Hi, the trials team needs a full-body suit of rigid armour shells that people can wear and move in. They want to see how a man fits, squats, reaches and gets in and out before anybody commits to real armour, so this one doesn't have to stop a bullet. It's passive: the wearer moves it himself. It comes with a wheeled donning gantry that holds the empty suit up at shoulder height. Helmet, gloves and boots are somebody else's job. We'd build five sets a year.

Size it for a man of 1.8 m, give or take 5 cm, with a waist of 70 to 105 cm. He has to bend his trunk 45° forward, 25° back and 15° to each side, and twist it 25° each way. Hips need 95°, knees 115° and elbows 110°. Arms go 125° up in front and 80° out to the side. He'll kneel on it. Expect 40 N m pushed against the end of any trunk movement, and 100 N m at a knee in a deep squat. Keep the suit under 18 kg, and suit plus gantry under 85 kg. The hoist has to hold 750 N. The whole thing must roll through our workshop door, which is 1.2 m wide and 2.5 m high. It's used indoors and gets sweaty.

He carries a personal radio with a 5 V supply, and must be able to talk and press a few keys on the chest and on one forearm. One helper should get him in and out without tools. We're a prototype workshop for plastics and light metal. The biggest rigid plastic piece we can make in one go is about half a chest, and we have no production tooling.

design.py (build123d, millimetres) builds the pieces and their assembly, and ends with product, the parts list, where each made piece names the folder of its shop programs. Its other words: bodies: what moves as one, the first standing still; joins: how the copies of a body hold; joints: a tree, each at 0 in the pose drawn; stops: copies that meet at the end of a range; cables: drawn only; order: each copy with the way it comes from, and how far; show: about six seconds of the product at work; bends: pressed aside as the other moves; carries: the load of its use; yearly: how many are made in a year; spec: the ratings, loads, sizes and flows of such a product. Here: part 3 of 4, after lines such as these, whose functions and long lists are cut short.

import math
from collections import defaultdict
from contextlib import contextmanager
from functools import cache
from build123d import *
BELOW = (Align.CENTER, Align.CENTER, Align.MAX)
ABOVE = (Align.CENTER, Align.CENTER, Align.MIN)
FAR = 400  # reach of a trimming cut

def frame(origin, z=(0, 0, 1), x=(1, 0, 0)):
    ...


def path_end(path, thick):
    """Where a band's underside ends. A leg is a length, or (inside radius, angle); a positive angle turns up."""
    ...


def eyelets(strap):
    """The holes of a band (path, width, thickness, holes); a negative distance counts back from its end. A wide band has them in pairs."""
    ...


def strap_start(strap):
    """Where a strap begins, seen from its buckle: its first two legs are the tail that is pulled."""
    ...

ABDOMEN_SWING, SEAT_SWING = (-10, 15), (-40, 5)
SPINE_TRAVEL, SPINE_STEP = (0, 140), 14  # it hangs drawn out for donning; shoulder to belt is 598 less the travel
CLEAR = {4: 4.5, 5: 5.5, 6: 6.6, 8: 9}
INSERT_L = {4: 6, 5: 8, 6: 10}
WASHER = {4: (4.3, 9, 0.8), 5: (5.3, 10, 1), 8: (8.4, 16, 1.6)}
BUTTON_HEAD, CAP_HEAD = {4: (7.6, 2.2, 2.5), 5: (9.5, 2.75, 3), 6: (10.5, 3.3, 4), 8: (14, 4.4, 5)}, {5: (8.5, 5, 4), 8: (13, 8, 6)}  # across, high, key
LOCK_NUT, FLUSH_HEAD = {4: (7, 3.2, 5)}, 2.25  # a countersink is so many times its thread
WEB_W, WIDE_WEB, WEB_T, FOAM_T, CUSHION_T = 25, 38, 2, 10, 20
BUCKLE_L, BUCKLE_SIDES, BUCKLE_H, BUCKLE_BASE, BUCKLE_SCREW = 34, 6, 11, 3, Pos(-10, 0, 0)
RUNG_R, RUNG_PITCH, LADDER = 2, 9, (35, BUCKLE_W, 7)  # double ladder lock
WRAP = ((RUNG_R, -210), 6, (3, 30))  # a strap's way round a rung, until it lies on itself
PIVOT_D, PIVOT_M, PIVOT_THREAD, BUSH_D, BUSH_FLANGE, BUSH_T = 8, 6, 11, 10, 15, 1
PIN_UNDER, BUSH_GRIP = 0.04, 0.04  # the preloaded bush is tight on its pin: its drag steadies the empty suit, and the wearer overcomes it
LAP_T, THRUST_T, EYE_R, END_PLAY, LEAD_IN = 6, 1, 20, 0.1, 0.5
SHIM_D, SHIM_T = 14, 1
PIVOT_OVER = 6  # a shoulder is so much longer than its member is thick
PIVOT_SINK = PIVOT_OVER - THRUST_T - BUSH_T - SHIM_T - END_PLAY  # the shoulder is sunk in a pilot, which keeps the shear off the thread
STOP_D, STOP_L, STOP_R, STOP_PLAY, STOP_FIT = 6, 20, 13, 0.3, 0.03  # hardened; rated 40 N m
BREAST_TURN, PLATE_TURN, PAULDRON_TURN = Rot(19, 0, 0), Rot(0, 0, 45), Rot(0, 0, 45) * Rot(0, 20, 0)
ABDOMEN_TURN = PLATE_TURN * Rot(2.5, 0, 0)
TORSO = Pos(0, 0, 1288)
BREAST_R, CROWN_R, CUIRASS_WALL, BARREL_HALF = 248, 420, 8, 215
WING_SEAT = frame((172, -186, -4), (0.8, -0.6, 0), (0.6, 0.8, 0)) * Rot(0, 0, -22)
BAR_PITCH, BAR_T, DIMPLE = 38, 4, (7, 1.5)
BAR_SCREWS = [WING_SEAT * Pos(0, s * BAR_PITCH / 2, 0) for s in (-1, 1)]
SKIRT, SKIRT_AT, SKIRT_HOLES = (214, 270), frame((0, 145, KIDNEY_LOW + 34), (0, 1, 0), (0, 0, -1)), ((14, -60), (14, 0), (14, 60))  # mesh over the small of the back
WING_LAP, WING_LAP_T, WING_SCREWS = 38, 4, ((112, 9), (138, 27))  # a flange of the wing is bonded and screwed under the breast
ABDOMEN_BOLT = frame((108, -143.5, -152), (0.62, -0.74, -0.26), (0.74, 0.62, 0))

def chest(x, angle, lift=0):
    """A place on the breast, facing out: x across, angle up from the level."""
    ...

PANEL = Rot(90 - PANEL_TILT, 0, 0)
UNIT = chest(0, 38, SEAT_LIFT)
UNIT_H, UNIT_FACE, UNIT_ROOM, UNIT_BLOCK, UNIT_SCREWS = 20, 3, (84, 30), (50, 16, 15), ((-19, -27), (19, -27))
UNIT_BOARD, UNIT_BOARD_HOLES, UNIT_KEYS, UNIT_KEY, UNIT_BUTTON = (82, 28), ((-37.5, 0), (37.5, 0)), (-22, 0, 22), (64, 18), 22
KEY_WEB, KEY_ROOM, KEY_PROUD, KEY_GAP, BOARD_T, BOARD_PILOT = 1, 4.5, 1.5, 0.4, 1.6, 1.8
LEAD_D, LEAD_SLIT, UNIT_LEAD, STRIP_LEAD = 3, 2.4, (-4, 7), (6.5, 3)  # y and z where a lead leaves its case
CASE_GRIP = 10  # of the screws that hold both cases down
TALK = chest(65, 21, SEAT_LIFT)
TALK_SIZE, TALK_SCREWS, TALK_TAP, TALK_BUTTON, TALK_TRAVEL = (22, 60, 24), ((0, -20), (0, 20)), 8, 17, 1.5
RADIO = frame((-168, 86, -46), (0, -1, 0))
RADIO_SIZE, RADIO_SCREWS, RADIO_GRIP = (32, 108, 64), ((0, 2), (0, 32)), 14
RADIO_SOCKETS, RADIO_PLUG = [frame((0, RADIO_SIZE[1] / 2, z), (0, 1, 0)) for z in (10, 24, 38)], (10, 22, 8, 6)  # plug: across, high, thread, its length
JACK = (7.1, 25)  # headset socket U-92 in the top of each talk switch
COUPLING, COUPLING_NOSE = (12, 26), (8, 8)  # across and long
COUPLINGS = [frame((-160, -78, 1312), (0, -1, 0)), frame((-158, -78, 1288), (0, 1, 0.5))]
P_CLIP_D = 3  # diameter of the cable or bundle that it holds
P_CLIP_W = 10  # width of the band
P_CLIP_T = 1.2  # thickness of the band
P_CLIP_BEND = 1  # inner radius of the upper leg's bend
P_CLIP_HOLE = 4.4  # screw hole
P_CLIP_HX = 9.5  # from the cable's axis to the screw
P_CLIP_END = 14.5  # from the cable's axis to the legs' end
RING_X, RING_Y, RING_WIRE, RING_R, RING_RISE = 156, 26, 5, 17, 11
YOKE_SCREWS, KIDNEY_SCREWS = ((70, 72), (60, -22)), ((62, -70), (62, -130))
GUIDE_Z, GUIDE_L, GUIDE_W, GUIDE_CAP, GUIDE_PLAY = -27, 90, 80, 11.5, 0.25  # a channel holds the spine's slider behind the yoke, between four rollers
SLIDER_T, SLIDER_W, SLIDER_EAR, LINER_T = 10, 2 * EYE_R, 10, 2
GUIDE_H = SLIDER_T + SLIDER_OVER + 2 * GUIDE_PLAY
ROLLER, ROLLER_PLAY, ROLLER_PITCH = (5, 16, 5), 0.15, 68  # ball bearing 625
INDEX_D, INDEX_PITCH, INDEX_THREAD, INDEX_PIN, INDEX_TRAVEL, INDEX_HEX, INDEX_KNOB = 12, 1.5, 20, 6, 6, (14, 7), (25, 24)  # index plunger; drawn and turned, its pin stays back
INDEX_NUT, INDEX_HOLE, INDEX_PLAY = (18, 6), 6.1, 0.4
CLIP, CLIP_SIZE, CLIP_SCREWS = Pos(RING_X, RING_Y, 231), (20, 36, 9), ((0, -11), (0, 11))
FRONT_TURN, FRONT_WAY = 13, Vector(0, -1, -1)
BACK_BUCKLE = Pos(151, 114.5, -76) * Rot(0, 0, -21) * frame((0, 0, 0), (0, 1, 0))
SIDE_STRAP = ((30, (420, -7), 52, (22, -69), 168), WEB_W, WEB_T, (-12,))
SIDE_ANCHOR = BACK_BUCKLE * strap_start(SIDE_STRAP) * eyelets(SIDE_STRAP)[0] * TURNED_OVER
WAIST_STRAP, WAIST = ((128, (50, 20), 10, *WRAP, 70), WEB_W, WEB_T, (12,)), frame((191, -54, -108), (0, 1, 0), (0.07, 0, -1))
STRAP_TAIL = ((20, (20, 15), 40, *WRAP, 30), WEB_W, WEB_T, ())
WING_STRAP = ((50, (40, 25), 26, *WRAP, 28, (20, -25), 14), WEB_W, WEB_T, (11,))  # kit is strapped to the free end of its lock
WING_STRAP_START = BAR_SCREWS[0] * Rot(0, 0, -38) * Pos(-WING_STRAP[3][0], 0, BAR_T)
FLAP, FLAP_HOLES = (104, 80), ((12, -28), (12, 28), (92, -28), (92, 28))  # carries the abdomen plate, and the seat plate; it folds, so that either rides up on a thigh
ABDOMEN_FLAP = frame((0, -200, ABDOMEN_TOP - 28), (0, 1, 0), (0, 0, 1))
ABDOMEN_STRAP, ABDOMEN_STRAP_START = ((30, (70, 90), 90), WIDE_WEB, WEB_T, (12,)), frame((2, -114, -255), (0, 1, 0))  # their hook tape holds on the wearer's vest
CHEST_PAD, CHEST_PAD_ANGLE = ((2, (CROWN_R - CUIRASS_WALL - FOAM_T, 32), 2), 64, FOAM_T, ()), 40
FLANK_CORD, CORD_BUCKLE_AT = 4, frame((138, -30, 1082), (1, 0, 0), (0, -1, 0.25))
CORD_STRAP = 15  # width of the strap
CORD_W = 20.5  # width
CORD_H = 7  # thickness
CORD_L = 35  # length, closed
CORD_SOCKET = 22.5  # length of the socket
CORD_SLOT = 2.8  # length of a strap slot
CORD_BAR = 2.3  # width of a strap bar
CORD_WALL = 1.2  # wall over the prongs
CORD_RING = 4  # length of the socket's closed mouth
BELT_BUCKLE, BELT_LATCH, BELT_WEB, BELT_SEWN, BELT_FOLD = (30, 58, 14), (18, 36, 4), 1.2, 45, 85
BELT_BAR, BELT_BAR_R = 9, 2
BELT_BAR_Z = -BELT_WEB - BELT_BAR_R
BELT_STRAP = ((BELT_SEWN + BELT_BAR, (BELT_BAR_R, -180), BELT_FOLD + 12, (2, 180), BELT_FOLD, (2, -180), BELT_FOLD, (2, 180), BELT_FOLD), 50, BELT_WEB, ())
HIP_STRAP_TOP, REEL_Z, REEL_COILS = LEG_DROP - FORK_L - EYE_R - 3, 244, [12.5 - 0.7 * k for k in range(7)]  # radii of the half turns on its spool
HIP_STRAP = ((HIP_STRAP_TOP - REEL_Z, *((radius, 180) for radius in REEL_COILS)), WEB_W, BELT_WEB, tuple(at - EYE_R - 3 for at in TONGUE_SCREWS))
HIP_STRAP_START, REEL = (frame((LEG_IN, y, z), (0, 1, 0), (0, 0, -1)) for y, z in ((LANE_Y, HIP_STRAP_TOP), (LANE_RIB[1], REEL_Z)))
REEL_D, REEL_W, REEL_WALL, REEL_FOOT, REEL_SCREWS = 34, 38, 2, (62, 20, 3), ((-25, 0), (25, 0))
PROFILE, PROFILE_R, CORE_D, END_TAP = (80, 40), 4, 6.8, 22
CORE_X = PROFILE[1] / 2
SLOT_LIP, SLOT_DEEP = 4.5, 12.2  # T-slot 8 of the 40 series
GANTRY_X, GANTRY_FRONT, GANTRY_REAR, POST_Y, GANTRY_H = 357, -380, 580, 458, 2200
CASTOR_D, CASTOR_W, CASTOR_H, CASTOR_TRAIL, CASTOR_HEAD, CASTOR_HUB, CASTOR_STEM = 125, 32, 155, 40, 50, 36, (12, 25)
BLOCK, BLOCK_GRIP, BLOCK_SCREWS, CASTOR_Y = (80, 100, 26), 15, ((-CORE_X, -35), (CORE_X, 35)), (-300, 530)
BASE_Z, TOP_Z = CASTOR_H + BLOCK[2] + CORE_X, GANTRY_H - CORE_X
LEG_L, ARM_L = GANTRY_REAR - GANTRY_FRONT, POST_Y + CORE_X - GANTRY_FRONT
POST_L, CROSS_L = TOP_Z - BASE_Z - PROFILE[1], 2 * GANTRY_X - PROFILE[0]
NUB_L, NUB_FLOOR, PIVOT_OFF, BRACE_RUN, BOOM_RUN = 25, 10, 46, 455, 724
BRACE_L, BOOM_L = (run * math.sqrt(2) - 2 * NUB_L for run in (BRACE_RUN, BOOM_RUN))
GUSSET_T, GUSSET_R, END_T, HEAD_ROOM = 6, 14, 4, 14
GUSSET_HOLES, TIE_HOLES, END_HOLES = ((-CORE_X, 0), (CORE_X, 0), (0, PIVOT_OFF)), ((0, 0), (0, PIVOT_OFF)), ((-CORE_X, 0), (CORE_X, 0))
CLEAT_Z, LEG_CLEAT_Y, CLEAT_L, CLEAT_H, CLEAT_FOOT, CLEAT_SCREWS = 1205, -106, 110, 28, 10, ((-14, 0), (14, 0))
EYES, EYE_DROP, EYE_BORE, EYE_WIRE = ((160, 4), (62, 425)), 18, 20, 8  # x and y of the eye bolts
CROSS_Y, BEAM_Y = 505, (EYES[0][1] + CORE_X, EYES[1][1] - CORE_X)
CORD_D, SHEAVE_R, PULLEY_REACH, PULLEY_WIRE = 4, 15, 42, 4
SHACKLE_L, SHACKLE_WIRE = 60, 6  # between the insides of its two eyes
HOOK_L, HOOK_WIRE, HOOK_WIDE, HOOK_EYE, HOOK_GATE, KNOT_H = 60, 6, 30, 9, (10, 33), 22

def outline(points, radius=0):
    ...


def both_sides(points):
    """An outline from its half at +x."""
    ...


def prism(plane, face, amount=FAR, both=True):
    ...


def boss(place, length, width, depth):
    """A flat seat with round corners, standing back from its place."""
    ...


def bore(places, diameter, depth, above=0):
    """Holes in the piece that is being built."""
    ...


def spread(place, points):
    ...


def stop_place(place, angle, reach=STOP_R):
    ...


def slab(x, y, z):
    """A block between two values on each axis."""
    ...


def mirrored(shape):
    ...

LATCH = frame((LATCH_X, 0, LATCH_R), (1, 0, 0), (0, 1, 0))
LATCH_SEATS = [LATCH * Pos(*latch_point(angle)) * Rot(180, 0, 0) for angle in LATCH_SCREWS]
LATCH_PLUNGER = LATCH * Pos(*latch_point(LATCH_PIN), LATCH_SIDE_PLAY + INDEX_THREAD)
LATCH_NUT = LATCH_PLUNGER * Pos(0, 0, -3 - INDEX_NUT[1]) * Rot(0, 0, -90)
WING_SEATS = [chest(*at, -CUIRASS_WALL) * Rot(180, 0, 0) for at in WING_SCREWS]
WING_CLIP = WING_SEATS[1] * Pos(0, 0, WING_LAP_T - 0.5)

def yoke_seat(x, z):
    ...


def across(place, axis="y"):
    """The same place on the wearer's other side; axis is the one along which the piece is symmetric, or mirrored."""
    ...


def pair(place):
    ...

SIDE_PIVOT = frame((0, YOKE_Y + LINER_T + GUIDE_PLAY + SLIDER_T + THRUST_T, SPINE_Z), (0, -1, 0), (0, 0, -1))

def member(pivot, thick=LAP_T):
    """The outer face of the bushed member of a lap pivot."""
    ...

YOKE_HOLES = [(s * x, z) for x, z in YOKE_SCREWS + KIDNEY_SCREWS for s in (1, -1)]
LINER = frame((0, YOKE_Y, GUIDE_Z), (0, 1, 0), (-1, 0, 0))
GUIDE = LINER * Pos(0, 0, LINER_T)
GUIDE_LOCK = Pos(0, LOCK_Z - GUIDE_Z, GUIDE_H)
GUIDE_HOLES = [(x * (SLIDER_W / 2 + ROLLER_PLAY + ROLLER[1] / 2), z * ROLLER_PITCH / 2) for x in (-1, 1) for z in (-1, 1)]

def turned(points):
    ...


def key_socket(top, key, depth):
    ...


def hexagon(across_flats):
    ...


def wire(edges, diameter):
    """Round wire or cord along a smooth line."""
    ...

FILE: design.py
@cache
def make_flush_screw(size, length):
    with BuildPart() as screw:
        add(turned(((0, 0), (0, -length), (size / 2, -length), (size / 2, -0.62 * size), (1.12 * size, 0))))
        key_socket(0, BUTTON_HEAD[size][2], 0.4 * size)
    return screw.part


@cache
def make_board_screw():
    return turned(((0, -6.5), (0.2, -6.5), (1.1, -4.7), (1.1, 0), (2.1, 0), (2.1, 1), (1.4, 1.8), (0, 1.8)))


@cache
def make_shoulder_screw(length):
    neck = PIVOT_M / 2 - 0.7
    with BuildPart() as screw:
        add(turned(((0, -PIVOT_THREAD), (PIVOT_M / 2, -PIVOT_THREAD), (PIVOT_M / 2, -2.6), (neck, -2.6), (neck, 0), ((PIVOT_D - PIN_UNDER) / 2, 0), ((PIVOT_D - PIN_UNDER) / 2, length),
                    (6.5, length), (6.5, length + 5), (6, length + 5.5), (0, length + 5.5))))
        key_socket(length + 5.5, 4, 3)
    return screw.part


@cache
def make_lock_nut(size):
    flats, steel, high = LOCK_NUT[size]
    with BuildPart() as nut:
        extrude(hexagon(flats), amount=steel)
        Cylinder(0.46 * flats, high, align=ABOVE)
        Cylinder(size / 2, high, align=ABOVE, mode=Mode.SUBTRACT)
    return nut.part


@cache
def make_washer(size):
    hole, outside, thick = WASHER[size]
    return turned(((hole / 2, 0), (outside / 2, 0), (outside / 2, thick), (hole / 2, thick)))


@cache
def make_insert(size):
    return turned(((size / 2, 0), (size / 2, -INSERT_L[size]), (size / 2 + 0.5, -INSERT_L[size]), (size / 2 + 0.5, 0)))


@cache
def make_dowel(length):
    return turned(((0, 0), (STOP_D / 2 - 0.3, 0), (STOP_D / 2, 1.2), (STOP_D / 2, length - 0.4), (STOP_D / 2 - 0.4, length), (0, length)))


@cache
def make_bush(length, grip=BUSH_GRIP):
    with BuildPart() as bush:
        with Locations((0, 0, BUSH_T - length)):
            Cylinder(BUSH_D / 2, length, align=ABOVE)
        chamfer(bush.edges().filter_by(GeomType.CIRCLE).sort_by(Axis.Z)[0], 0.8, 0.8 * math.tan(math.radians(30)), reference=bush.faces().filter_by(GeomType.CYLINDER)[0])
        Cylinder(BUSH_FLANGE / 2, BUSH_T, align=ABOVE)
        Cylinder((PIVOT_D - PIN_UNDER - grip) / 2, 3 * length, mode=Mode.SUBTRACT)
        rims = bush.edges().filter_by(GeomType.CIRCLE)
        chamfer(rims.group_by(Axis.Z)[-1].sort_by(SortBy.RADIUS)[0], 0.3 * BUSH_T)
        fillet(rims.group_by(Axis.Z)[-1].sort_by(SortBy.RADIUS)[-1], 0.2 * BUSH_T)
    return bush.part


@cache
def make_slot_nut(size):
    with BuildPart() as nut:
        add(prism(Plane.YZ.offset(-8), outline(both_sides(((3.9, 1.2), (3.9, 0), (6.75, 0), (6.75, -4), (4.35, -6.4)))), 22, False))
        with Locations((11.6, 0, SLOT_LIP - SLOT_DEEP + 1.75)):
            Sphere(1.75)
        Cylinder(size / 2, 30, mode=Mode.SUBTRACT)
    return nut.part


@cache
def make_cam_buckle(web):
    cam = BUCKLE_BASE + WEB_T
    with BuildPart() as buckle:
        add(prism(Plane.XZ, outline(((-BUCKLE_L / 2, 0), (BUCKLE_L / 2, 0), (BUCKLE_L / 2, 8), (11, BUCKLE_H), (-2, BUCKLE_H), (-BUCKLE_L / 2, 6)), 1.5), (web + BUCKLE_SIDES) / 2))
        with Locations((0, 0, BUCKLE_BASE)):
            Box(2 * BUCKLE_L, web + 1, BUCKLE_H, align=ABOVE, mode=Mode.SUBTRACT)
        add(prism(Plane.XZ, outline(((-3, 8.5), (4, cam), (12, cam), (15, 7.5), (10, BUCKLE_H - 0.8), (-3, BUCKLE_H - 0.8))), web / 2 + 1))
        with Locations(BUCKLE_SCREW * Pos(0, 0, BUCKLE_BASE)):
            add(turned(((0, 0), (0, -BUCKLE_BASE), (CLEAR[4] / 2, -BUCKLE_BASE), (CLEAR[4] / 2, CLEAR[4] / 2 - 4.48), (4.48, 0))), mode=Mode.SUBTRACT)
    return buckle.part


def buckle_half(nose):
    """Stands off the belt's end, with a bar for the strap."""
    length, width, high = BELT_BUCKLE
    with BuildPart() as half:
        with BuildSketch(Plane.XY.offset(BELT_BAR_Z - high / 2)):
            add(outline(((0.5, -width / 2), (18, -width / 2), (length, nose - width / 2), (length, width / 2 - nose), (18, width / 2), (0.5, width / 2)), 2.5))
        extrude(amount=high)
        add(slab((0, BELT_BAR - BELT_BAR_Z + 1), (-BELT_STRAP[1] / 2 - 0.5, BELT_STRAP[1] / 2 + 0.5), (2 * BELT_BAR_Z, 0)), mode=Mode.SUBTRACT)
        with Locations(Pos(BELT_BAR, 0, BELT_BAR_Z) * Rot(90, 0, 0)):
            Cylinder(BELT_BAR_R, width - 2)
    return half.part


def make_belt_buckle():
    return buckle_half(9)


def make_belt_latch():
    with BuildPart() as latch:
        with BuildSketch(Plane.XY.offset(BELT_BAR_Z - BELT_LATCH[2] / 2)):
            RectangleRounded(*BELT_LATCH[:2], 2, align=(Align.MIN, Align.CENTER))
        extrude(amount=BELT_LATCH[2])
        chamfer(latch.faces().sort_by(Axis.X)[-1].edges().filter_by(Axis.Y), 1.5)
    return latch.part


def make_belt_socket():
    with BuildPart() as socket:
        add(buckle_half(4))
        with Locations((BELT_BUCKLE[0], 0, BELT_BAR_Z)):
            Box(BELT_LATCH[0] - 3, *(size + 0.5 for size in BELT_LATCH[1:]), align=(Align.MAX, Align.CENTER, Align.CENTER), mode=Mode.SUBTRACT)
    return socket.part


def make_belt_lever():
    """The socket's release."""
    with BuildPart() as lever:
        with BuildSketch(Plane.XY.offset(BELT_BUCKLE[2] / 2 + BELT_BAR_Z)):
            with Locations((BELT_BUCKLE[0] - 6, 0)):
                RectangleRounded(9, BELT_LATCH[1], 2)
        extrude(amount=3)
    return lever.part


def make_shim():
    return turned(((PIVOT_D / 2, 0), (SHIM_D / 2, 0), (SHIM_D / 2, SHIM_T), (PIVOT_D / 2, SHIM_T)))


def make_ladder_lock():
    """A strap comes from either end on z = 0 and turns round the second rung; under load it pinches its own tail on the first."""
    with BuildPart() as lock:
        with BuildSketch(Plane.XZ):
            with Locations((RUNG_PITCH / 2, -RUNG_R - WEB_T / 2)):
                RectangleRounded(LADDER[0], LADDER[2], 3)
        extrude(amount=LADDER[1] / 2, both=True)
        Box(FAR, WEB_W + 1, FAR, mode=Mode.SUBTRACT)
        with Locations(*[(k * RUNG_PITCH, 0, -RUNG_R - sunk) for k, sunk in enumerate((WEB_T, 0, 0, WEB_T), -1)]):
            Cylinder(RUNG_R, LADDER[1] - 2, rotation=(90, 0, 0))
    return lock.part


CORD_TIES = [[CORD_BUCKLE_AT * Pos(end + way * x, 0, CORD_H / 2) for x in (0, CORD_BAR + CORD_SLOT)] for end, way in ((-CORD_SOCKET, 1), (CORD_L - CORD_SOCKET, -1))]  # over the bar of each half


def make_cord_socket():
    deep = CORD_SOCKET - 1.6 * CORD_BAR - CORD_SLOT  # the pocket for the prongs
    with BuildPart() as socket:
        with BuildSketch():
            with Locations((-CORD_SOCKET / 2, 0)):
                RectangleRounded(CORD_SOCKET, CORD_W, 0.1 * CORD_W)
            for side in (-1, 1):  # bays where fingers reach the prongs
                with Locations((-CORD_RING - 0.45 * (deep - CORD_RING), side * CORD_W * 0.62)):
                    Ellipse(0.42 * (deep - CORD_RING), 0.27 * CORD_W, mode=Mode.SUBTRACT)
        extrude(amount=CORD_H)
        with BuildSketch(Plane.XZ):  # side view: thinner towards the strap
            Polygon((0, 0), (0, CORD_H), (-deep * 0.7, CORD_H), (-CORD_SOCKET, 0.72 * CORD_H), (-CORD_SOCKET, 0.28 * CORD_H), (-deep * 0.7, 0), align=None)
        extrude(amount=CORD_W, both=True, mode=Mode.INTERSECT)
        fillet(socket.faces().sort_by(Axis.Z)[-1].edges() + socket.faces().sort_by(Axis.Z)[0].edges(), 0.06 * CORD_H)
        with Locations((-deep / 2, 0, CORD_H / 2)):
            Box(deep, 0.84 * CORD_W, CORD_H - 2 * CORD_WALL, mode=Mode.SUBTRACT)
        with Locations((-CORD_RING - 0.43 * (deep - CORD_RING), 0, CORD_H / 2)):  # the windows at the sides
            Box(0.86 * (deep - CORD_RING), CORD_W + 1, CORD_H - 2 * CORD_WALL, mode=Mode.SUBTRACT)
        with Locations((-CORD_SOCKET + CORD_BAR + CORD_SLOT / 2, 0)):
            Box(CORD_SLOT, CORD_STRAP + 1, 3 * CORD_H, mode=Mode.SUBTRACT)
    return socket.part


def make_cord_plug():
    tip, base = CORD_SOCKET - 1.6 * CORD_BAR - CORD_SLOT - 1, CORD_L - CORD_SOCKET
    arm, thick = 0.42 * CORD_W - 0.2, 0.09 * CORD_W
    with BuildPart() as plug:
        with BuildSketch(Plane.XY.offset(CORD_WALL + 0.2)):
            for side in (-1, 1):  # prongs, each with a shoulder behind the socket's mouth
                with BuildLine():
                    Polyline((1, side * (arm - thick)), (1, side * arm), (-CORD_RING - 0.2, side * arm), (-CORD_RING - 0.2, side * CORD_W / 2))
                    Spline((-CORD_RING - 0.2, side * CORD_W / 2), (-0.5 * (CORD_RING + tip), side * 0.47 * CORD_W), (-tip, side * 0.24 * CORD_W))
                    Polyline((-tip, side * 0.24 * CORD_W), (-tip, side * 0.17 * CORD_W), (-0.5 * (CORD_RING + tip), side * (arm - thick)), (1, side * (arm - thick)))
                make_face()
            with Locations((1 - tip * 0.42, 0)):
                Rectangle(tip * 0.84, 0.12 * CORD_W)  # the guide between them
        extrude(amount=CORD_H - 2 * CORD_WALL - 0.4)
        with BuildSketch(Plane.XZ):  # side view of the half that stays outside
            Polygon((0.1, 0), (0.1, CORD_H), (0.2 * base, CORD_H), (base, 0.7 * CORD_H), (base, 0.3 * CORD_H), (0.2 * base, 0), align=None)
        extrude(amount=CORD_W / 2, both=True)
        fillet(plug.edges().group_by(Axis.X)[-1].filter_by(Axis.Z), 0.1 * CORD_W)
        with Locations(*[(base - CORD_BAR - CORD_SLOT / 2 - k * (CORD_BAR + CORD_SLOT), 0) for k in (0, 1)]):
            Box(CORD_SLOT, CORD_STRAP + 1, 3 * CORD_H, mode=Mode.SUBTRACT)
    return plug.part


def make_lead_plug():
    (across_body, length), (nose, deep) = COUPLING, COUPLING_NOSE
    return turned(((0, -length), (3.5, -length), (across_body / 2, 10 - length), (across_body / 2, 0), (nose / 2, 0), (nose / 2, deep), (0, deep)))


def make_lead_socket():
    (across_body, length), (nose, deep) = COUPLING, COUPLING_NOSE
    return turned(((0, length), (3.5, length), (across_body / 2, length - 10), (across_body / 2, 0), (nose / 2, 0), (nose / 2, deep), (0, deep)))


P_CLIP_LEAD = Pos(-P_CLIP_HX, 0, P_CLIP_T + LEAD_D / 2)


def make_p_clip_band():
    r, b = P_CLIP_D / 2 + P_CLIP_T / 2, P_CLIP_BEND + P_CLIP_T / 2  # to the middle of the band: the loop, the upper leg's bend
    zl, zu = r + P_CLIP_T / 2, 1.5 * P_CLIP_T + 0.2
    fall = math.asin((zl - zu - b) / (r + b))
    xb = (r + b) * math.cos(fall)
    deg = math.degrees(fall)
    with BuildPart() as band:
        with BuildLine(Plane.XZ) as path:
            Line((P_CLIP_END, P_CLIP_T / 2), (0, P_CLIP_T / 2))
            CenterArc((0, zl), r, -90, -270 - deg)
            CenterArc((xb, zu + b), b, 180 - deg, 90 + deg)
            Line((xb, zu), (P_CLIP_END, zu))
        with BuildSketch(Plane(origin=(P_CLIP_END, 0, P_CLIP_T / 2), x_dir=(0, 1, 0), z_dir=(-1, 0, 0))):
            Rectangle(P_CLIP_W, P_CLIP_T)
        sweep(path=path.line)
        with Locations((P_CLIP_HX, 0)):
            Cylinder(P_CLIP_HOLE / 2, 10, mode=Mode.SUBTRACT)
        fillet(band.edges().filter_by(Axis.Z).group_by(Axis.X)[-1], 0.4 * P_CLIP_W)  # the legs' rounded ends
    return band.part


def make_hip_reel():
    """Its foot lies on z = 0, and the strap leaves toward -x."""
    strap = REEL.inverse() * HIP_STRAP_START
    middle, spool = (strap * path_end(legs, BELT_WEB) * Pos(0, 0, radius + BELT_WEB) * Rot(90, 0, 0) for legs, radius in ((HIP_STRAP[0][:1], REEL_COILS[0]), (HIP_STRAP[0], REEL_COILS[-1])))
    with BuildPart() as reel:
        add(boss(Pos(0, 0, REEL_FOOT[2]), *REEL_FOOT))
        with Locations(middle):
            Cylinder(REEL_D / 2, REEL_W)
        fillet(reel.edges().filter_by(GeomType.CIRCLE).filter_by(lambda edge: abs(edge.arc_center.Y) > REEL_W / 2 - 0.1), REEL_WALL)
        with Locations(middle):
            Cylinder(REEL_D / 2 - REEL_WALL, WEB_W + 1, mode=Mode.SUBTRACT)
        with Locations(spool):
            Cylinder(REEL_COILS[-1], WEB_W + 2)
        add(strap * slab((0, HIP_STRAP[0][0]), (-(WEB_W + 1) / 2, (WEB_W + 1) / 2), (-0.5, BELT_WEB + 0.5)), mode=Mode.SUBTRACT)
        bore(spread(Location(), REEL_SCREWS), CLEAR[4], 0, REEL_FOOT[2])
    return reel.part


def make_guide_roller():
    hole, outside, wide = ROLLER
    return turned(((hole / 2, 0), (outside / 2, 0), (outside / 2, wide), (hole / 2, wide)))


def make_index_body():
    with BuildPart() as body:
        Cylinder(INDEX_D / 2, INDEX_THREAD, align=BELOW)
        extrude(hexagon(INDEX_HEX[0]), amount=INDEX_HEX[1])
        Cylinder(INDEX_PIN / 2 + 0.03, FAR, mode=Mode.SUBTRACT)
    return body.part


def make_index_pin():
    tip, low, (knob, high), pin = -INDEX_THREAD - INDEX_TRAVEL, INDEX_HEX[1] + 0.3, INDEX_KNOB, INDEX_PIN / 2 - 0.015
    return turned(((0, tip), (pin - 0.5, tip), (pin, tip + 0.5), (pin, low), (8, low), (8, low + 8), (knob / 2, low + 14), (knob / 2, low + 18), (7, low + high), (0, low + high)))


def make_index_nut():
    with BuildPart() as nut:
        extrude(hexagon(INDEX_NUT[0]), amount=INDEX_NUT[1])
        Cylinder(INDEX_D / 2, FAR, mode=Mode.SUBTRACT)
    return nut.part


def make_radio_plug():
    across_body, high, thread, length = RADIO_PLUG
    return turned(((0, -length), (thread / 2, -length), (thread / 2, 0), (across_body / 2, 0), (across_body / 2, high - 8), (3.5, high), (0, high)))


def make_cord_lock():
    with BuildPart() as lock:
        Box(18, 11, 36, align=BELOW)
        fillet(lock.edges(), 3)
    return lock.part


def make_talk_switch():
    width, length, high = TALK_SIZE
    with BuildPart() as switch:
        Box(width, length, high, align=ABOVE)
        chamfer(switch.edges().filter_by(Axis.Z), 5)
        chamfer(switch.edges().group_by(Axis.Z)[0] + switch.edges().group_by(Axis.Z)[-1], 1.5)
        with Locations(Pos(3, length / 2 + 5, high / 2) * Rot(90, 0, 0)):  # the lead's sleeve runs down the back, and ends in a ribbed boot
            Cylinder(8, length + 10, align=ABOVE)
            with Locations(*[(0, 0, length + 10 + 4.5 * k) for k in range(4)]):
                Cylinder(5, 4.5, align=ABOVE)
                Cylinder(7.5, 2.2, align=ABOVE)
        for back, size in ((6.5, (length - 14, high - 3)), (0, (TALK_BUTTON + 7, TALK_BUTTON + 3))):  # a sloping shoulder round the button
            with BuildSketch(Plane(TALK_PUSH).offset(-back)):
                RectangleRounded(*size, 4)
        loft()
        bore([TALK_PUSH], TALK_BUTTON + 0.4, 3 + TALK_TRAVEL)
        bore(spread(Pos(0, 0, TALK_TAP), TALK_SCREWS), 4, TALK_TAP)
        bore(spread(Pos(0, 0, high), TALK_SCREWS), 4, TALK_TAP)
        bore([frame((3, length / 2 + 5, high / 2), (0, 1, 0))], *JACK)
    return switch.part


def make_talk_button():
    with BuildPart() as button:
        with Locations((0, 0, -3)):
            Cylinder(TALK_BUTTON / 2, 14, align=ABOVE)
        fillet(button.edges().sort_by(Axis.Z)[-1], 2.5)
    return button.part


TALK_PUSH = frame((-TALK_SIZE[0] / 2 - 6, 0, TALK_SIZE[2] / 2), (-1, 0, 0), (0, 1, 0))
TALK_LEAD = frame((3, -TALK_SIZE[1] / 2 - 23, TALK_SIZE[2] / 2), (0, -1, 0))


def make_talk_plug():
    boot = [point for k in range(4) for point in ((3.5 + k / 2, -4 * k), (5 + k / 2, -4 * k), (5 + k / 2, -4 * k - 2.4), (4 + k / 2, -4 * k - 2.4))]
    return turned(((0, -40), (2.5, -40), (2.5, 0), *boot[1:], (5.5, -16), (9.5, -24), (10, -58), (8.5, -59), (8.5, -62), (10.5, -63), (10.5, -80), (7, -80), (7, -70), (0, -70)))


def make_radio():
    width, length, deep = RADIO_SIZE
    with BuildPart() as radio:
        Box(width, length, deep, align=ABOVE)
        chamfer(radio.edges().filter_by(Axis.Y), 3)
        with BuildSketch(Plane.XY.offset(deep)):
            with Locations((0, length / 2 - 30)):
                with GridLocations(4.5, 4.5, 4, 8):
                    Rectangle(2.6, 2.6)
            with Locations((0, length / 2 - 8)):
                Rectangle(18, 3)
        extrude(amount=-1.5, mode=Mode.SUBTRACT)
        bore(spread(Location(), RADIO_SCREWS), 4, 0, 8)
        bore(RADIO_SOCKETS, RADIO_PLUG[2], RADIO_PLUG[3] + 1)
    return radio.part


def make_lifting_ring():
    with BuildLine(Plane.XZ) as line:
        FilletPolyline((RING_R, RING_RISE), (RING_R, 0), (-RING_R, 0), (-RING_R, RING_RISE), radius=6)
        CenterArc((0, RING_RISE), RING_R, 0, 180)
    return wire(line.edges(), RING_WIRE)


@cache
def snap_shackle(keep):
    with BuildPart() as shackle:
        for z, thick in ((6, SHACKLE_WIRE), (SHACKLE_L - 6, SHACKLE_WIRE - 1)):
            with Locations(Pos(0, 0, z) * Rot(90, 0, 0)):
                Torus(6 + thick / 2, thick / 2)
        add(prism(Plane.XZ, outline(((-9, 13), (9, 13), (10, 36), (4, 42), (-4, 42), (-8, 32)), 2), 4.5))
        with Locations((0, 0, 40)):
            Cylinder(3.5, SHACKLE_L - 12 - 41, align=ABOVE)  # swivel
        with Locations(Pos(6, 0, 34) * Rot(90, 0, 0)):
            Cylinder(3, 13)  # hinge pin
        with Locations(Pos(-8, 0, 22) * Rot(0, -90, 0)):
            Cylinder(2.5, 7, align=ABOVE)  # release pin
        split(bisect_by=Plane.XY.offset(7), keep=keep)
    return shackle.part


def make_snap_shackle():
    return snap_shackle(Keep.TOP)


def make_shackle_bail():
    return snap_shackle(Keep.BOTTOM)


def make_carabiner():
    small, big = (HOOK_EYE + HOOK_WIRE) / 2, (HOOK_WIDE - HOOK_WIRE) / 2
    high = HOOK_L - 1.5 * HOOK_WIRE - big
    turn = 180 + 2 * math.degrees(math.atan2(big - small, high - HOOK_EYE / 2))
    with BuildLine(Plane.XZ) as line:
        Line((small, HOOK_GATE[1]), (small, high))
        top = CenterArc((small - big, high), big, 0, turn)
        end = CenterArc((0, HOOK_EYE / 2), small, turn, 360 - turn)
        Line(top @ 1, end @ 0)
        Line(end @ 1, (small, HOOK_GATE[0]))
    return wire(line.edges(), HOOK_WIRE)


def make_carabiner_gate():
    with BuildPart() as gate:
        with Locations(((HOOK_EYE + HOOK_WIRE) / 2, 0, HOOK_GATE[0])):
            Cylinder(HOOK_WIRE / 2, HOOK_GATE[1] - HOOK_GATE[0], align=ABOVE)
        chamfer(gate.edges().filter_by(GeomType.CIRCLE), 0.5)
    return gate.part


def make_eye_bolt():
    with BuildPart() as bolt:
        add(turned(((0, -13), (4, -13), (4, 0), (10, 0), (10, 2.7), (2.2, 6), (0, 6))))
        with Locations(Pos(0, 0, EYE_DROP) * Rot(90, 0, 0)):
            Torus((EYE_BORE + EYE_WIRE) / 2, EYE_WIRE / 2 - 0.1)
    return bolt.part


def make_pulley():
    with BuildPart() as pulley:
        with BuildSketch(Plane.XZ):
            Circle(SHEAVE_R + 4)
            with Locations((0, PULLEY_REACH - 19)):
                Circle(5)
            make_hull()
        extrude(amount=6, both=True)
        with Locations((0, 0, SHEAVE_R + 6)):
            Box(FAR, 9, FAR, align=BELOW, mode=Mode.SUBTRACT)
        with Locations(Rot(90, 0, 0)):
            Cylinder(SHEAVE_R, 8)
            Torus(SHEAVE_R, CORD_D / 2 + 0.05, mode=Mode.SUBTRACT)
            Cylinder(3, 15)
        with Locations(Pos(0, 0, PULLEY_REACH - 7) * Rot(0, 90, 0)):
            Torus(7 + PULLEY_WIRE / 2, PULLEY_WIRE / 2)
    return pulley.part

def make_cleat():
    with BuildPart() as cleat:
        with BuildSketch(Plane.XZ):
            with BuildLine():
                half, under = CLEAT_L / 2, CLEAT_H - 8
                FilletPolyline((-half, CLEAT_H + 2), (-half, CLEAT_H - 2), (-24, under), (24, under), (half, CLEAT_H - 2), (half, CLEAT_H + 2), (24, CLEAT_H), (-24, CLEAT_H), radius=1.5, close=True)
            make_face()
        extrude(amount=6, both=True)
        with Locations(*CLEAT_SCREWS):
            Cylinder(7, CLEAT_H - 1, align=ABOVE)
        seats = spread(Pos(0, 0, CLEAT_FOOT), CLEAT_SCREWS)
        bore(seats, CLEAR[5], CLEAT_FOOT)
        bore(seats, 9, 0, CLEAT_H)
    return cleat.part


def make_castor_head():
    return turned(((0, CASTOR_STEM[1]), (0, -9.9), (8.5, -9.9), (8.5, -7.9), (6, -7.9), (6, -5), (CASTOR_HEAD / 2, -5), (CASTOR_HEAD / 2, -2), (CASTOR_HEAD / 2 - 2, 0),
                   (CASTOR_STEM[0] / 2, 0), (CASTOR_STEM[0] / 2, CASTOR_STEM[1])))


CASTOR_AXLE = Pos(CASTOR_TRAIL, 0, CASTOR_D / 2 - CASTOR_H) * Rot(90, 0, 0)


def make_castor_fork():
    top, sheet, axle = -5.2, 2.5, CASTOR_AXLE.position
    with BuildPart() as fork:
        with BuildSketch(Plane.XY.offset(top)):
            Circle(CASTOR_HEAD / 2)
            Rectangle(0.7 * CASTOR_HEAD, CASTOR_HUB + 2 * sheet)
            Circle(6.1, mode=Mode.SUBTRACT)
        extrude(amount=-sheet)
        for side in (-1, 1):
            with BuildSketch(Plane.XZ.offset(side * (CASTOR_HUB + sheet) / 2)):
                with Locations((0, top - sheet / 2)):
                    Rectangle(0.7 * CASTOR_HEAD, sheet)
                with Locations((axle.X, axle.Z)):
                    Circle(10.4)
                make_hull()
            extrude(amount=sheet / 2, both=True)
        with BuildSketch(Plane.XZ):  # brake pedal
            with Locations((axle.X, axle.Z)):
                Circle(CASTOR_D / 2 + 4.5)
                Circle(CASTOR_D / 2 + 2, mode=Mode.SUBTRACT)
                with Locations((0, CASTOR_D / 2)):
                    Rectangle(0.54 * CASTOR_D, 0.3 * CASTOR_D, mode=Mode.INTERSECT)
                with Locations((CASTOR_D / 4, 54)):
                    Rectangle(43, 3, align=(Align.MIN, Align.MIN))
        extrude(amount=CASTOR_HUB / 2, both=True)
        with Locations(CASTOR_AXLE):
            Cylinder(6.8, CASTOR_HUB + 2 * sheet + 6.4)
            Cylinder(6.8, CASTOR_HUB, mode=Mode.SUBTRACT)
            Cylinder(4, CASTOR_HUB)
    return fork.part


def make_castor_wheel():
    with BuildPart() as wheel:
        with Locations(CASTOR_AXLE):
            Cylinder(CASTOR_D / 2, CASTOR_W)
            fillet(wheel.edges().filter_by(GeomType.CIRCLE), CASTOR_W / 5)
            Cylinder(0.37 * CASTOR_D, CASTOR_W, mode=Mode.SUBTRACT)
            Cylinder(0.37 * CASTOR_D, CASTOR_W - 6)
            Cylinder(9.2, CASTOR_HUB - 0.4)
            Cylinder(4.1, CASTOR_HUB, mode=Mode.SUBTRACT)
    return wheel.part


# The hoist, from the ring on the left shoulder up
RING = TORSO * CLIP * Pos(0, 0, RING_WIRE / 2)
SHACKLE = RING * Pos(0, 0, RING_RISE + RING_R - RING_WIRE / 2) * Rot(0, 0, 90)
HOOK_INSIDE = HOOK_L - 2 * HOOK_WIRE
HOOK_LEAN = math.atan2((HOOK_WIDE - HOOK_EYE) / 2 - HOOK_WIRE, HOOK_INSIDE - (HOOK_WIDE + HOOK_EYE) / 2 + HOOK_WIRE)  # it hangs with both ends in line
HOOK_SPAN = (HOOK_INSIDE - (HOOK_WIDE + HOOK_EYE) / 2 + HOOK_WIRE) / math.cos(HOOK_LEAN)
HOOK_TOP = SHACKLE.position + Vector(0, 0, SHACKLE_L + HOOK_WIDE / 2 - HOOK_WIRE + HOOK_SPAN)  # middle of its narrow end
HOOK = Pos(HOOK_TOP) * Rot(180, 0, 0) * Rot(0, math.degrees(HOOK_LEAN), 0) * Pos(0, 0, -HOOK_EYE / 2)
KNOT = HOOK_TOP + Vector(0, 0, HOOK_EYE / 2 + HOOK_WIRE / 2 + 0.3)
CLEAT = frame((GANTRY_X - PROFILE[0] / 2, POST_Y, CLEAT_Z), (-1, 0, 0), (0, 0, 1))
EYE_SEATS = [Vector(x, y, TOP_Z - CORE_X - WASHER[8][2]) for x, y in EYES]
CLEAT_ENTRY = (CLEAT * Pos(CLEAT_L / 2 - 10, -CORD_D / 2 - 7.2, CLEAT_H - 10)).position


def reeve():
    """The pulleys, each hanging from its eye in line with the pull of the cord, and where the cord meets and leaves them."""
    corners = [seat - Vector(0, 0, 40) for seat in EYE_SEATS]
    for _ in range(20):
        line, found = [KNOT, *corners, CLEAT_ENTRY], []
        for k, seat in enumerate(EYE_SEATS):
            before, after = ((line[i] - line[k + 1]).normalized() for i in (k, k + 2))
            up, half = -(before + after).normalized(), math.radians(before.get_angle(after) / 2)
            centre = seat - Vector(0, 0, EYE_DROP) - up * (PULLEY_REACH + EYE_BORE / 2)
            corners[k] = centre + up * SHEAVE_R / math.sin(half)
            found.append((frame(centre, up, after - before), [corners[k] + before * SHEAVE_R / math.tan(half), centre + up * SHEAVE_R, corners[k] + after * SHEAVE_R / math.tan(half)]))
    return found


PULLEYS = reeve()


@cache
def make_hoist_cord_left():
    loop, turns, leg = (HOOK_WIRE + CORD_D) / 2 + 0.3, 3, 7.2 + CORD_D / 2
    start = KNOT + Vector(0, 0, loop)
    with BuildLine() as fall:
        arcs = [ThreePointArc(*points) for _, points in PULLEYS]
        Line(start, arcs[0] @ 0)
        Line(arcs[0] @ 1, arcs[1] @ 0)
        down = Line(arcs[1] @ 1, CLEAT_ENTRY)
        lap = ((14, -leg), (-14, -leg), (-34, 0), (-14, leg), (14, leg), (34, 0))
        coil = [CLEAT * Pos(x, y, CLEAT_H - 11 - 4.8 * (k + i / len(lap))) for k in range(turns) for i, (x, y) in enumerate(lap)]
        Spline(CLEAT_ENTRY, *[place.position for place in coil], *[(CLEAT * Pos(*point)).position for point in ((14, -leg - 5, 3), (-50, -leg - 4, 8), (-190, -leg, 14))], tangents=(down % 1, (0, 0, -1)))
    with BuildLine() as tail:
        ThreePointArc(start + Vector(0, 0, 5), start + Vector(-10, 0, -1), start + Vector(-16, 0, -24))
    with BuildPart() as cord:
        add([wire(fall.edges(), CORD_D), wire(tail.edges(), CORD_D - 0.4)])
        with Locations(Pos(KNOT) * Rot(0, 90, 0)):
            Torus(loop, CORD_D / 2)
        with Locations(*[start + Vector(0, 0, z) for z in range(4, KNOT_H, 5)]):
            Sphere(CORD_D + 0.3)
    return cord.part


def make_hoist_cord_right():
    return mirrored(make_hoist_cord_left())


# ================================================================ Where each copy goes, and in what order

PLACES, BODIES, JOINS, JOINTS, STOPS, STEPS = defaultdict(list), defaultdict(list), [], [], [], [[]]
UP, DOWN, FRONT, REAR = Vector(0, 0, 1), Vector(0, 0, -1), Vector(0, -1, 0), Vector(0, 1, 0)
SIDES = ((1, "left"), (-1, "right"))


def numbers(vector):
    return [round(v, 4) for v in Vector(vector)]


def on(side, place, axis="y"):
    return place if side > 0 else across(place, axis)


def beside(side, point):
    x, y, z = Vector(point)
    return Vector(side * x, y, z)


def copy_of(name, place, body="frame", **joins):
    PLACES[name].append(place)
    copy = f"{name}-{len(PLACES[name])}"
    BODIES[body].append(copy)
    for how, others in joins.items():
        JOINS.extend([copy, other, how] for other in ([others] if isinstance(others, str) else others))
    return copy


def step(copies, way, travel=40):
    """way: where they come from, a list of moves from their place outward, or a word for cords and links."""
    if not STEPS[-1]:
        how = {}
    elif isinstance(way, str):
        how = {"in_place": way}
    elif isinstance(way, list):
        how = {"path": [numbers(move) for move in way]}
    else:
        how = {"from": numbers(way.normalized()), "travel": travel}
    STEPS[-1].append({"put": copies, **how})


def put(name, place, body="frame", way=None, travel=40, **joins):
    """One copy as one step; it comes along its own z unless a way is given."""
    copy = copy_of(name, place, body, **joins)
    step([copy], Plane(place).z_dir if way is None else way, travel)
    return copy


@contextmanager
def group(name, way, travel=100):
    STEPS.append([])
    yield
    built = {"group": name, "steps": STEPS.pop()}
    step(["@" + name], way, travel)
    STEPS[-1].insert(-1, built)


def screw(place, size, length, body="frame", kind="Button"):
    return put(f"{kind} screw M{size}x{length}", place, body, travel=length + 2)


def inserts(places, host, body="frame", size=4):
    for place in places:
        put(f"Insert M{size}", place, body, travel=INSERT_L[size] + 2, press=host)


def tack(eyelet, body="frame", thick=WEB_T, length=8):
    """A screw and washer through webbing."""
    put("Washer M4", eyelet * Pos(0, 0, thick), body, travel=5)
    return screw(eyelet * Pos(0, 0, thick + WASHER[4][2]), 4, length, body)


def buckle(seat, body="frame", web=WEB_W, length=8):
    copy = put(f"Cam buckle {web}", seat, body, travel=15)
    screw(seat * BUCKLE_SCREW * Pos(0, 0, BUCKLE_BASE), 4, length, body, "Flush")
    return copy


def strapped(side, name, strap, seat, shell, body):
    """A buckle on a shell, and the strap that it draws tight."""
    start, ends = on(side, seat * strap_start(strap)), [on(side, seat * strap_start(strap) * hole) for hole in eyelets(strap)]
    inserts([on(side, seat * BUCKLE_SCREW), *ends], shell, body)
    put(name, start, body, "threaded", clamp=buckle(on(side, seat), body, strap[1]))
    for end in ends:
        tack(end, body)


def line(name, pad, seat, shells, body="frame"):
    """A curved pad, glued by its middle inside a shell; seat faces out."""
    path, _, thick, _ = pad
    middle, inside = path_end((path[0], (path[1][0], path[1][1] / 2)), thick), seat * Rot(180, 0, 0)
    put(name, inside * middle.inverse(), body, Plane(inside).z_dir, 20, glue=shells)


def hinge(name, parent, child, at, axis, span=None, **more):
    JOINTS.append({"name": name, "type": "hinge", "on": parent, "moves": child, "at": numbers(at), "axis": numbers(axis), **({"range": list(span)} if span else {}), **more})


def bush(face, host, body, thick=LAP_T, name="Bush"):
    return host, put(f"{name} {thick + 1.5}", face, body, travel=12, press=host)


def lap_eye(side, pivot, stop, host, body, tapped_body, thick=LAP_T, washer="Thrust washer", lining="Bush"):
    """The bush of a lap pivot, and on the bush's end the thrust washer, which stays with the tapped piece."""
    eye = bush(on(side, member(pivot, thick)), host, body, thick, lining)
    seat = on(side, pivot * Rot(0, 0, stop))
    put(washer, seat, tapped_body, -Plane(seat).z_dir, 3)
    return eye


def pin_lap(side, pivot, stop, tapped, body, thick=LAP_T, join="press", reach=STOP_R):
    """The stop dowel, shim and shoulder screw of a lap pivot."""
    shoulder = thick + PIVOT_OVER
    dowel = put(f"Dowel {STOP_L}", on(side, stop_place(pivot, stop, reach)) * Pos(0, 0, THRUST_T + min(thick, LAP_T) - STOP_L), body, travel=STOP_L + 6, **{join: tapped})
    put("Shim", on(side, member(pivot, thick + BUSH_T + END_PLAY)), body, travel=5)
    return dowel, put(f"Shoulder screw {shoulder}", on(side, pivot) * Pos(0, 0, -PIVOT_SINK), body, travel=PIVOT_THREAD + shoulder + 2)


def plunger(name, seat):
    """An index plunger, and the joint of its pin."""
    out = Plane(seat).z_dir
    step([copy_of("Index body", seat), pin := copy_of("Index pin", seat, name)], out)
    JOINTS.append({"name": name, "type": "slide", "on": "frame", "moves": name, "at": numbers(seat.position), "axis": numbers(out), "range": [0, INDEX_TRAVEL]})
    return pin


def clip_lead(seat, body="frame", length=8):
    put("P-clip", seat * Pos(-P_CLIP_HX, 0, 0), body, travel=10)
    tack(seat, body, 2 * P_CLIP_T + 0.2, length)


def stopped(name, parent, child, at, axis, span, pins, eye, **more):
    """pins: the dowel and the shoulder screw; eye: the slotted piece and its bush."""
    # The bush's drag only steadies the empty limb as it hangs; the wearer moves it, and raised far it sinks back.
    # The knee's metal-backed bush has no drag: the empty shin hangs from it by its own weight
    hinge(name, parent, child, at, axis, span, holds_by=[pins[1], eye[1]], **more)
    STOPS.extend({"joint": name, "at": end, "between": [pins[0], eye[0]]} for end in span)


def washered(seat, length, kind="Button"):
    """A bolt whose head would otherwise bear on the lips of a slot."""
    put("Washer M8", seat, travel=5)
    screw(seat * Pos(0, 0, WASHER[8][2]), 8, length, kind=kind)


def dangling(name, copy, place, parent):
    """A piece that hangs on a lead or cord."""
    put(copy, place, name, FRONT)
    JOINTS.append({"name": name, "type": "ball", "on": parent, "moves": name, "at": numbers(place.position), "axis": numbers(UP), "range": [-10, 10], "slack": True})


def lay_profile(name, place, length, nuts, way, travel=60):
    """A profile, with its slot nuts (place on its face, size) slid in from the nearer end."""
    with group(f"{name.lower()} {len(PLACES[name]) + 1}", way, travel):
        put(name, place)
        along, runs = Plane(place).z_dir, []
        for face, size in nuts:
            at = (place.inverse() * face).position.Z
            runs.append((-at - 20 if at < length / 2 else length - at + 20, face, size))
        for run, face, size in sorted(runs, key=lambda item: -abs(item[0])):
            put(f"Slot nut M{size}", frame(face.position, Plane(face).z_dir, along) * Pos(0, 0, -SLOT_LIP), way=along * run, travel=abs(run))


def lay_gantry_side(side, word):
    x, half = side * GANTRY_X, PROFILE[0] / 2
    rail = lambda z: frame((x, GANTRY_FRONT, z), (0, 1, 0))
    pivots = {"leg": (POST_Y - PIVOT_OFF - BRACE_RUN, BASE_Z, UP), "low": (POST_Y, BASE_Z + PIVOT_OFF + BRACE_RUN, FRONT),
              "high": (POST_Y, TOP_Z - PIVOT_OFF - BOOM_RUN, FRONT), "arm": (POST_Y - PIVOT_OFF - BOOM_RUN, TOP_Z, DOWN)}
    flank = lambda out, y, z, toward: frame((x + out * half, y, z), (out, 0, 0), toward.cross(Vector(out, 0, 0)))  # its y points toward the pivot
    gussets = {key: [flank(out, *pivot) for out in (1, -1)] for key, pivot in pivots.items()}
    ties = [flank(side, POST_Y, BASE_Z, UP), flank(side, POST_Y, TOP_Z, DOWN)]
    cleats = [on(side, CLEAT), on(side, frame((GANTRY_X - half, LEG_CLEAT_Y, BASE_Z), (-1, 0, 0), (0, 1, 0)))]
    blocks = [Pos(x, y, BASE_Z - CORE_X) for y in CASTOR_Y]
    for_gussets = lambda *keys: [(seat, 8) for key in keys for gusset in gussets[key] for seat in spread(gusset, GUSSET_HOLES[:2])]
    for_cleat = lambda cleat: [(seat, 5) for seat in spread(cleat, CLEAT_SCREWS)]
    with group(f"{word} side frame", Vector(side, 0, 0), 60):
        lay_profile("Gantry leg", rail(BASE_Z), LEG_L, for_gussets("leg") + for_cleat(cleats[1]) + [(ties[0], 8)] + [(seat * Rot(180, 0, 0), 8) for block in blocks for seat in spread(block, BLOCK_SCREWS)], UP)
        lay_profile("Post", Pos(x, POST_Y, BASE_Z + CORE_X), POST_L, for_gussets("low", "high") + for_cleat(cleats[0]) + [(tie * Pos(*TIE_HOLES[1]), 8) for tie in ties], UP)
        lay_profile("Top arm", rail(TOP_Z), ARM_L, for_gussets("arm") + [(ties[1], 8)], UP)
        for z, way in ((BASE_Z, DOWN), (TOP_Z, UP)):
            for seat in spread(frame(Vector(x, POST_Y, z) + way * CORE_X, way), END_HOLES):
                washered(seat, 60)
        for name, length, ends in (("Brace", BRACE_L, ("leg", "low")), ("Boom", BOOM_L, ("high", "arm"))):
            start, end = (Vector(x, *pivots[key][:2]) + pivots[key][2] * PIVOT_OFF for key in ends)
            place = frame(start, end - start) * Pos(0, 0, NUB_L)
            with group(f"{word} {name.lower()}", Vector(side, 0, 0)):
                put(name, place)
                for nub in (place * Rot(180, 0, 0), place * Pos(0, 0, length)):
                    put("Pivot nub", nub)
                    for seat in spread(nub * Pos(0, 0, NUB_FLOOR), END_HOLES):
                        screw(seat, 8, 25, kind="Cap")
        caps = [frame((x, GANTRY_FRONT, z), FRONT) for z in (BASE_Z, TOP_Z)] + [frame((x, GANTRY_REAR, BASE_Z), REAR)]
        for name, places, thick, holes in (("Gusset", sum(gussets.values(), []), GUSSET_T, GUSSET_HOLES), ("Tie plate", ties, GUSSET_T, TIE_HOLES), ("End cap", caps, END_T, END_HOLES)):
            for place in places:
                put(name, place)
                for seat in spread(place * Pos(0, 0, thick), holes):
                    screw(seat, 8, 16)
        horns = []
        for cleat in cleats:
            horns.append(put("Cleat", cleat))
            for seat in spread(cleat * Pos(0, 0, CLEAT_FOOT), CLEAT_SCREWS):
                screw(seat, 5, 20, kind="Cap")
        for block, end in zip(blocks, ("front", "rear")):
            put("Castor block", block, way=DOWN)
            for seat in spread(block * Pos(0, 0, -BLOCK_GRIP), BLOCK_SCREWS):
                screw(seat * Rot(180, 0, 0), 8, 25, kind="Cap")
            castor, name = block * Pos(0, 0, -BLOCK[2]) * Rot(0, 0, 90), f"{word} {end}"
            step([copy_of("Castor head", castor), copy_of("Castor fork", castor, f"{name} castor"), copy_of("Castor wheel", castor, f"{name} wheel")], DOWN)
            hinge(f"{name} swivel", "frame", f"{name} castor", castor.position, UP)
            hinge(f"{name} wheel", f"{name} castor", f"{name} wheel", (castor * CASTOR_AXLE).position, (1, 0, 0))
    return horns[0]


def lay_gantry():
    cleats = {1: lay_gantry_side(*SIDES[0])}
    beams = [(CROSS_Y, BASE_Z, None), *((y, TOP_Z, seat) for y, seat in zip(BEAM_Y, EYE_SEATS))]
    for y, z, seat in beams:
        nuts = [(frame(beside(side, seat) + UP * WASHER[8][2], DOWN), 8) for side in (1, -1) if seat]
        lay_profile("Cross beam", frame((-CROSS_L / 2, y, z), (1, 0, 0), (0, 1, 0)), CROSS_L, nuts, Vector(-1, 0, 0))
    cleats[-1] = lay_gantry_side(*SIDES[1])
    pulleys = defaultdict(list)
    for side in (1, -1):
        for y, z, _ in beams:
            for seat in spread(frame((side * (GANTRY_X + PROFILE[0] / 2), y, z), (side, 0, 0), (0, 1, 0)), END_HOLES):
                washered(seat, 100, "Cap")
        for seat, (pulley, _) in zip(EYE_SEATS, PULLEYS):
            eye = on(side, frame(seat, DOWN, Vector(*list(Plane(pulley).z_dir)[:2])))
            put("Washer M8", eye * Pos(0, 0, -WASHER[8][2]), travel=5)
            pulleys[side].append(copy_of("Pulley", on(side, pulley)))
            step([copy_of("Eye bolt", eye), pulleys[side][-1]], DOWN, 20)
    return cleats, pulleys


def lay_case(name, keys, board, place, height, face, board_holes, screws, body):
    with group(name.lower(), Plane(place).z_dir, 30):
        under, floor = -Plane(place).z_dir, place * Pos(0, 0, height - face - KEY_ROOM)
        put(name, place, body)
        put(keys, floor, body, under, height + 5)
        put(board, floor * Pos(0, 0, -BOARD_T), body, under, height + 5)
        for seat in spread(floor * Pos(0, 0, -BOARD_T), board_holes):
            put("Board screw", seat * Rot(180, 0, 0), body, travel=height)
    for seat in spread(place * Pos(0, 0, CASE_GRIP), screws):
        screw(seat, 4, 16, body)


def talk_place(side):
    """The right switch is the left one turned over."""
    middle = Pos(0, 0, TALK_SIZE[2] / 2)
    return on(side, TORSO * TALK * middle, "z") * middle.inverse()


def lay_front():
    with group("front", FRONT_WAY, 90):
        left = put("Breast left", TORSO * BREAST_TURN.inverse())
        breast = {1: left, -1: put("Breast right", TORSO * BREAST_TURN.inverse(), way=Vector(-1, 0, 0), glue=left)}
        put("Chest panel", TORSO * PANEL, glue=list(breast.values()))
        for side, word in SIDES:
            seats = [UNIT * Pos(*UNIT_SCREWS[1]), ABDOMEN_FLAP * Pos(*FLAP_HOLES[3]), *LATCH_SEATS, *(seat * Pos(0, 0, -0.3) for seat in WING_SEATS)]
            inserts([on(side, TORSO * seat) for seat in seats], breast[side])
            put("Latch tongue", on(side, TORSO * LATCH * Pos(0, 0, -LAP_T / 2), "z") * Pos(0, 0, -LAP_T / 2), way=Vector(-side, 0, 0))
            for seat in LATCH_SEATS:
                screw(on(side, TORSO * seat * Pos(0, 0, LAP_T)), 4, 12)
            wing = put(f"Wing {word}", TORSO, way=REAR + DOWN * 0.5, travel=30, glue=breast[side])
            for seat in WING_SEATS if side > 0 else WING_SEATS[:1]:
                screw(on(side, TORSO * seat * Pos(0, 0, WING_LAP_T)), 4, 10)
            if side < 0:
                clip_lead(BREAST_CLIP, length=12)
            inserts([on(side, TORSO * seat) for seat in (*BAR_SCREWS, SIDE_ANCHOR, WAIST * eyelets(WAIST_STRAP)[0])], wing)
            put("Side bar", on(side, TORSO * WING_SEAT))
            for seat in BAR_SCREWS[side > 0:]:
                screw(on(side, TORSO * seat * Pos(0, 0, BAR_T)), 4, 10)
            if side > 0:
                strap = put("Wing strap", TORSO * WING_STRAP_START)
                tack(TORSO * WING_STRAP_START * eyelets(WING_STRAP)[0], length=12)
                ladder_lock(TORSO * WING_STRAP_START * rung(WING_STRAP), strap)
            strap = put("Waist strap", on(side, TORSO * WAIST))
            tack(on(side, TORSO * WAIST * eyelets(WAIST_STRAP)[0]))
            end = on(side, TORSO * WAIST * rung(WAIST_STRAP))
            put("Strap tail", end * Pos(RUNG_PITCH, 0, 0) * Rot(0, 0, 180) * rung(STRAP_TAIL).inverse(), way="threaded", clamp=ladder_lock(end, strap))
            switch = talk_place(side)
            push = switch * TALK_PUSH
            step([body := copy_of("Talk switch", switch), button := copy_of("Talk button", push, f"{word} talk button")], Plane(on(side, TALK)).z_dir)
            JOINTS.append({"name": f"{word} talk", "type": "slide", "on": "frame", "moves": f"{word} talk button", "at": numbers(push.position), "axis": numbers(-Plane(push).z_dir), "range": [0, TALK_TRAVEL]})
            STOPS.append({"joint": f"{word} talk", "at": TALK_TRAVEL, "between": [button, body]})
            for seat in spread(TORSO * TALK * Pos(0, 0, 1 - CASE_GRIP), TALK_SCREWS):
                screw(on(side, seat * Rot(180, 0, 0)), 4, 16)
        lay_case("Control case", "Control keys", "Control board", TORSO * UNIT, UNIT_H, UNIT_FACE, UNIT_BOARD_HOLES, UNIT_SCREWS, "frame")
        line("Chest pad", CHEST_PAD, TORSO * chest(0, CHEST_PAD_ANGLE, -CUIRASS_WALL - 1), list(breast.values()))
        flap = TORSO * ABDOMEN_FLAP
        with group("abdomen", [REAR * 20, DOWN * 120]):
            plate = put("Abdomen plate", TORSO * ABDOMEN_TURN.inverse(), "abdomen")
            inserts(spread(flap, FLAP_HOLES[:2]), plate, "abdomen")
            for seat in pair(TORSO * ABDOMEN_BOLT):
                inserts([seat], plate, "abdomen")
                screw(seat, 4, 6, "abdomen")
            for side, _ in SIDES:
                start = on(side, TORSO * ABDOMEN_STRAP_START)
                holes = [start * hole for hole in eyelets(ABDOMEN_STRAP)]
                inserts(holes, plate, "abdomen")
                put("Abdomen strap", start, "abdomen")
                for hole in holes:
                    tack(hole, "abdomen")
            hanger = put("Plate flap", flap)
            for seat in spread(flap, FLAP_HOLES[:2]):
                tack(seat, "abdomen")
        for seat in spread(flap, FLAP_HOLES[2:]):
            tack(seat)
        hinge("abdomen swing", "frame", "abdomen", (flap * Pos(FLAP[0] / 2, 0, 1)).position, (-1, 0, 0), ABDOMEN_SWING, flexes=hanger)
    STEPS[-1][-1]["turn"] = {"at": numbers(TORSO.position), "axis": [1, 0, 0], "angle": FRONT_TURN}
    for side, word in SIDES:
        plunger(f"{word} front latch", on(side, TORSO * LATCH_PLUNGER))
        put("Side strap", on(side, TORSO * BACK_BUCKLE * strap_start(SIDE_STRAP)), way="threaded", clamp=buckle(on(side, TORSO * BACK_BUCKLE)))
        tack(on(side, TORSO * SIDE_ANCHOR))
        step([copy_of(half, on(side, CORD_BUCKLE_AT)) for half in ("Cord socket", "Cord plug")], Vector(side, 0, 0), 20)
    for coupling in COUPLINGS:
        step([copy_of(half, coupling) for half in ("Lead socket", "Lead plug")], Vector(-1, 0, 0), 20)


BREAST_CLIP = across(TORSO * WING_CLIP)


def rung(strap):
    """Where a strap begins its turn round a rung."""
    path, _, thick, _ = strap
    return path_end(path[:path.index(WRAP[0])], thick)


def ladder_lock(place, strap):
    return put("Ladder lock", place, way=Plane(place).x_dir, clamp=strap)


def limbs(**angles):
    return {f"{word} {name.replace('_', ' ')}": angle for name, angle in angles.items() for _, word in SIDES}


def lay_slide():
    put("Guide liner", TORSO * LINER)
    slider = put("Spine slider", member(SIDE_PIVOT, SLIDER_T / 2), "spine slider", REAR)
    eye = lap_eye(1, SIDE_PIVOT, 0, slider, "spine slider", "upper vertebra", SLIDER_T)
    for seat in spread(TORSO * GUIDE, GUIDE_HOLES):
        put("Washer M5", seat)
        put("Guide roller", seat * Pos(0, 0, WASHER[5][2]))
    lock = TORSO * GUIDE * GUIDE_LOCK
    with group("guide", REAR, 40):
        guide = put("Spine guide", TORSO * GUIDE)
        put("Index nut", lock * Pos(0, 0, INDEX_PLAY), way=FRONT)
        pin = plunger("spine lock", lock * Pos(0, 0, INDEX_THREAD))
    for seat in spread(TORSO * GUIDE * Pos(0, 0, GUIDE_H + GUIDE_CAP), GUIDE_HOLES):
        screw(seat, 5, 30)
    JOINTS.append({"name": "spine length", "type": "slide", "on": "frame", "moves": "spine slider", "at": numbers((TORSO * GUIDE).position), "axis": numbers(UP), "range": list(SPINE_TRAVEL),
                   "holds_by": [pin, slider], "after": {"spine lock": INDEX_TRAVEL, **limbs(shoulder_abduction=ARM_CLEAR)}})
    STOPS.extend({"joint": "spine length", "at": end, "between": [guide, slider]} for end in SPINE_TRAVEL)
    return eye


def lay_back():
    left = put("Back left", TORSO)
    back = {1: left, -1: put("Back right", TORSO, way=Vector(-1, 0, 0), glue=left)}
    for side, _ in SIDES:
        inserts([on(side, TORSO * seat) for seat in (*(yoke_seat(*point) for point in YOKE_SCREWS), BACK_BUCKLE * BUCKLE_SCREW)], back[side])
        put("Index nut", on(side, TORSO * LATCH_NUT), way=DOWN)
    put("Radio", TORSO * RADIO)
    for seat in spread(TORSO * RADIO * Pos(0, 0, -RADIO_GRIP), RADIO_SCREWS):
        screw(seat * Rot(180, 0, 0), 4, 20)
    for socket in RADIO_SOCKETS:
        put("Radio plug", TORSO * RADIO * socket, travel=RADIO_PLUG[3] + 2)
    seats = [TORSO * yoke_seat(*point) for point in YOKE_HOLES]
    with group("yoke", FRONT, 120):
        yoke, eye = put("Yoke", TORSO), lay_slide()
    with group("kidney", [REAR * 1, DOWN * 320]):
        studs = spread(TORSO * SKIRT_AT, SKIRT_HOLES)
        inserts(seats[4:] + studs, put("Kidney plate", TORSO * PLATE_TURN.inverse()))
        put("Back skirt", TORSO * SKIRT_AT)
        for stud in studs:
            tack(stud)
    for seat in seats:
        screw(seat * Pos(0, 0, LAP_T), 4, 12)
    return yoke, eye
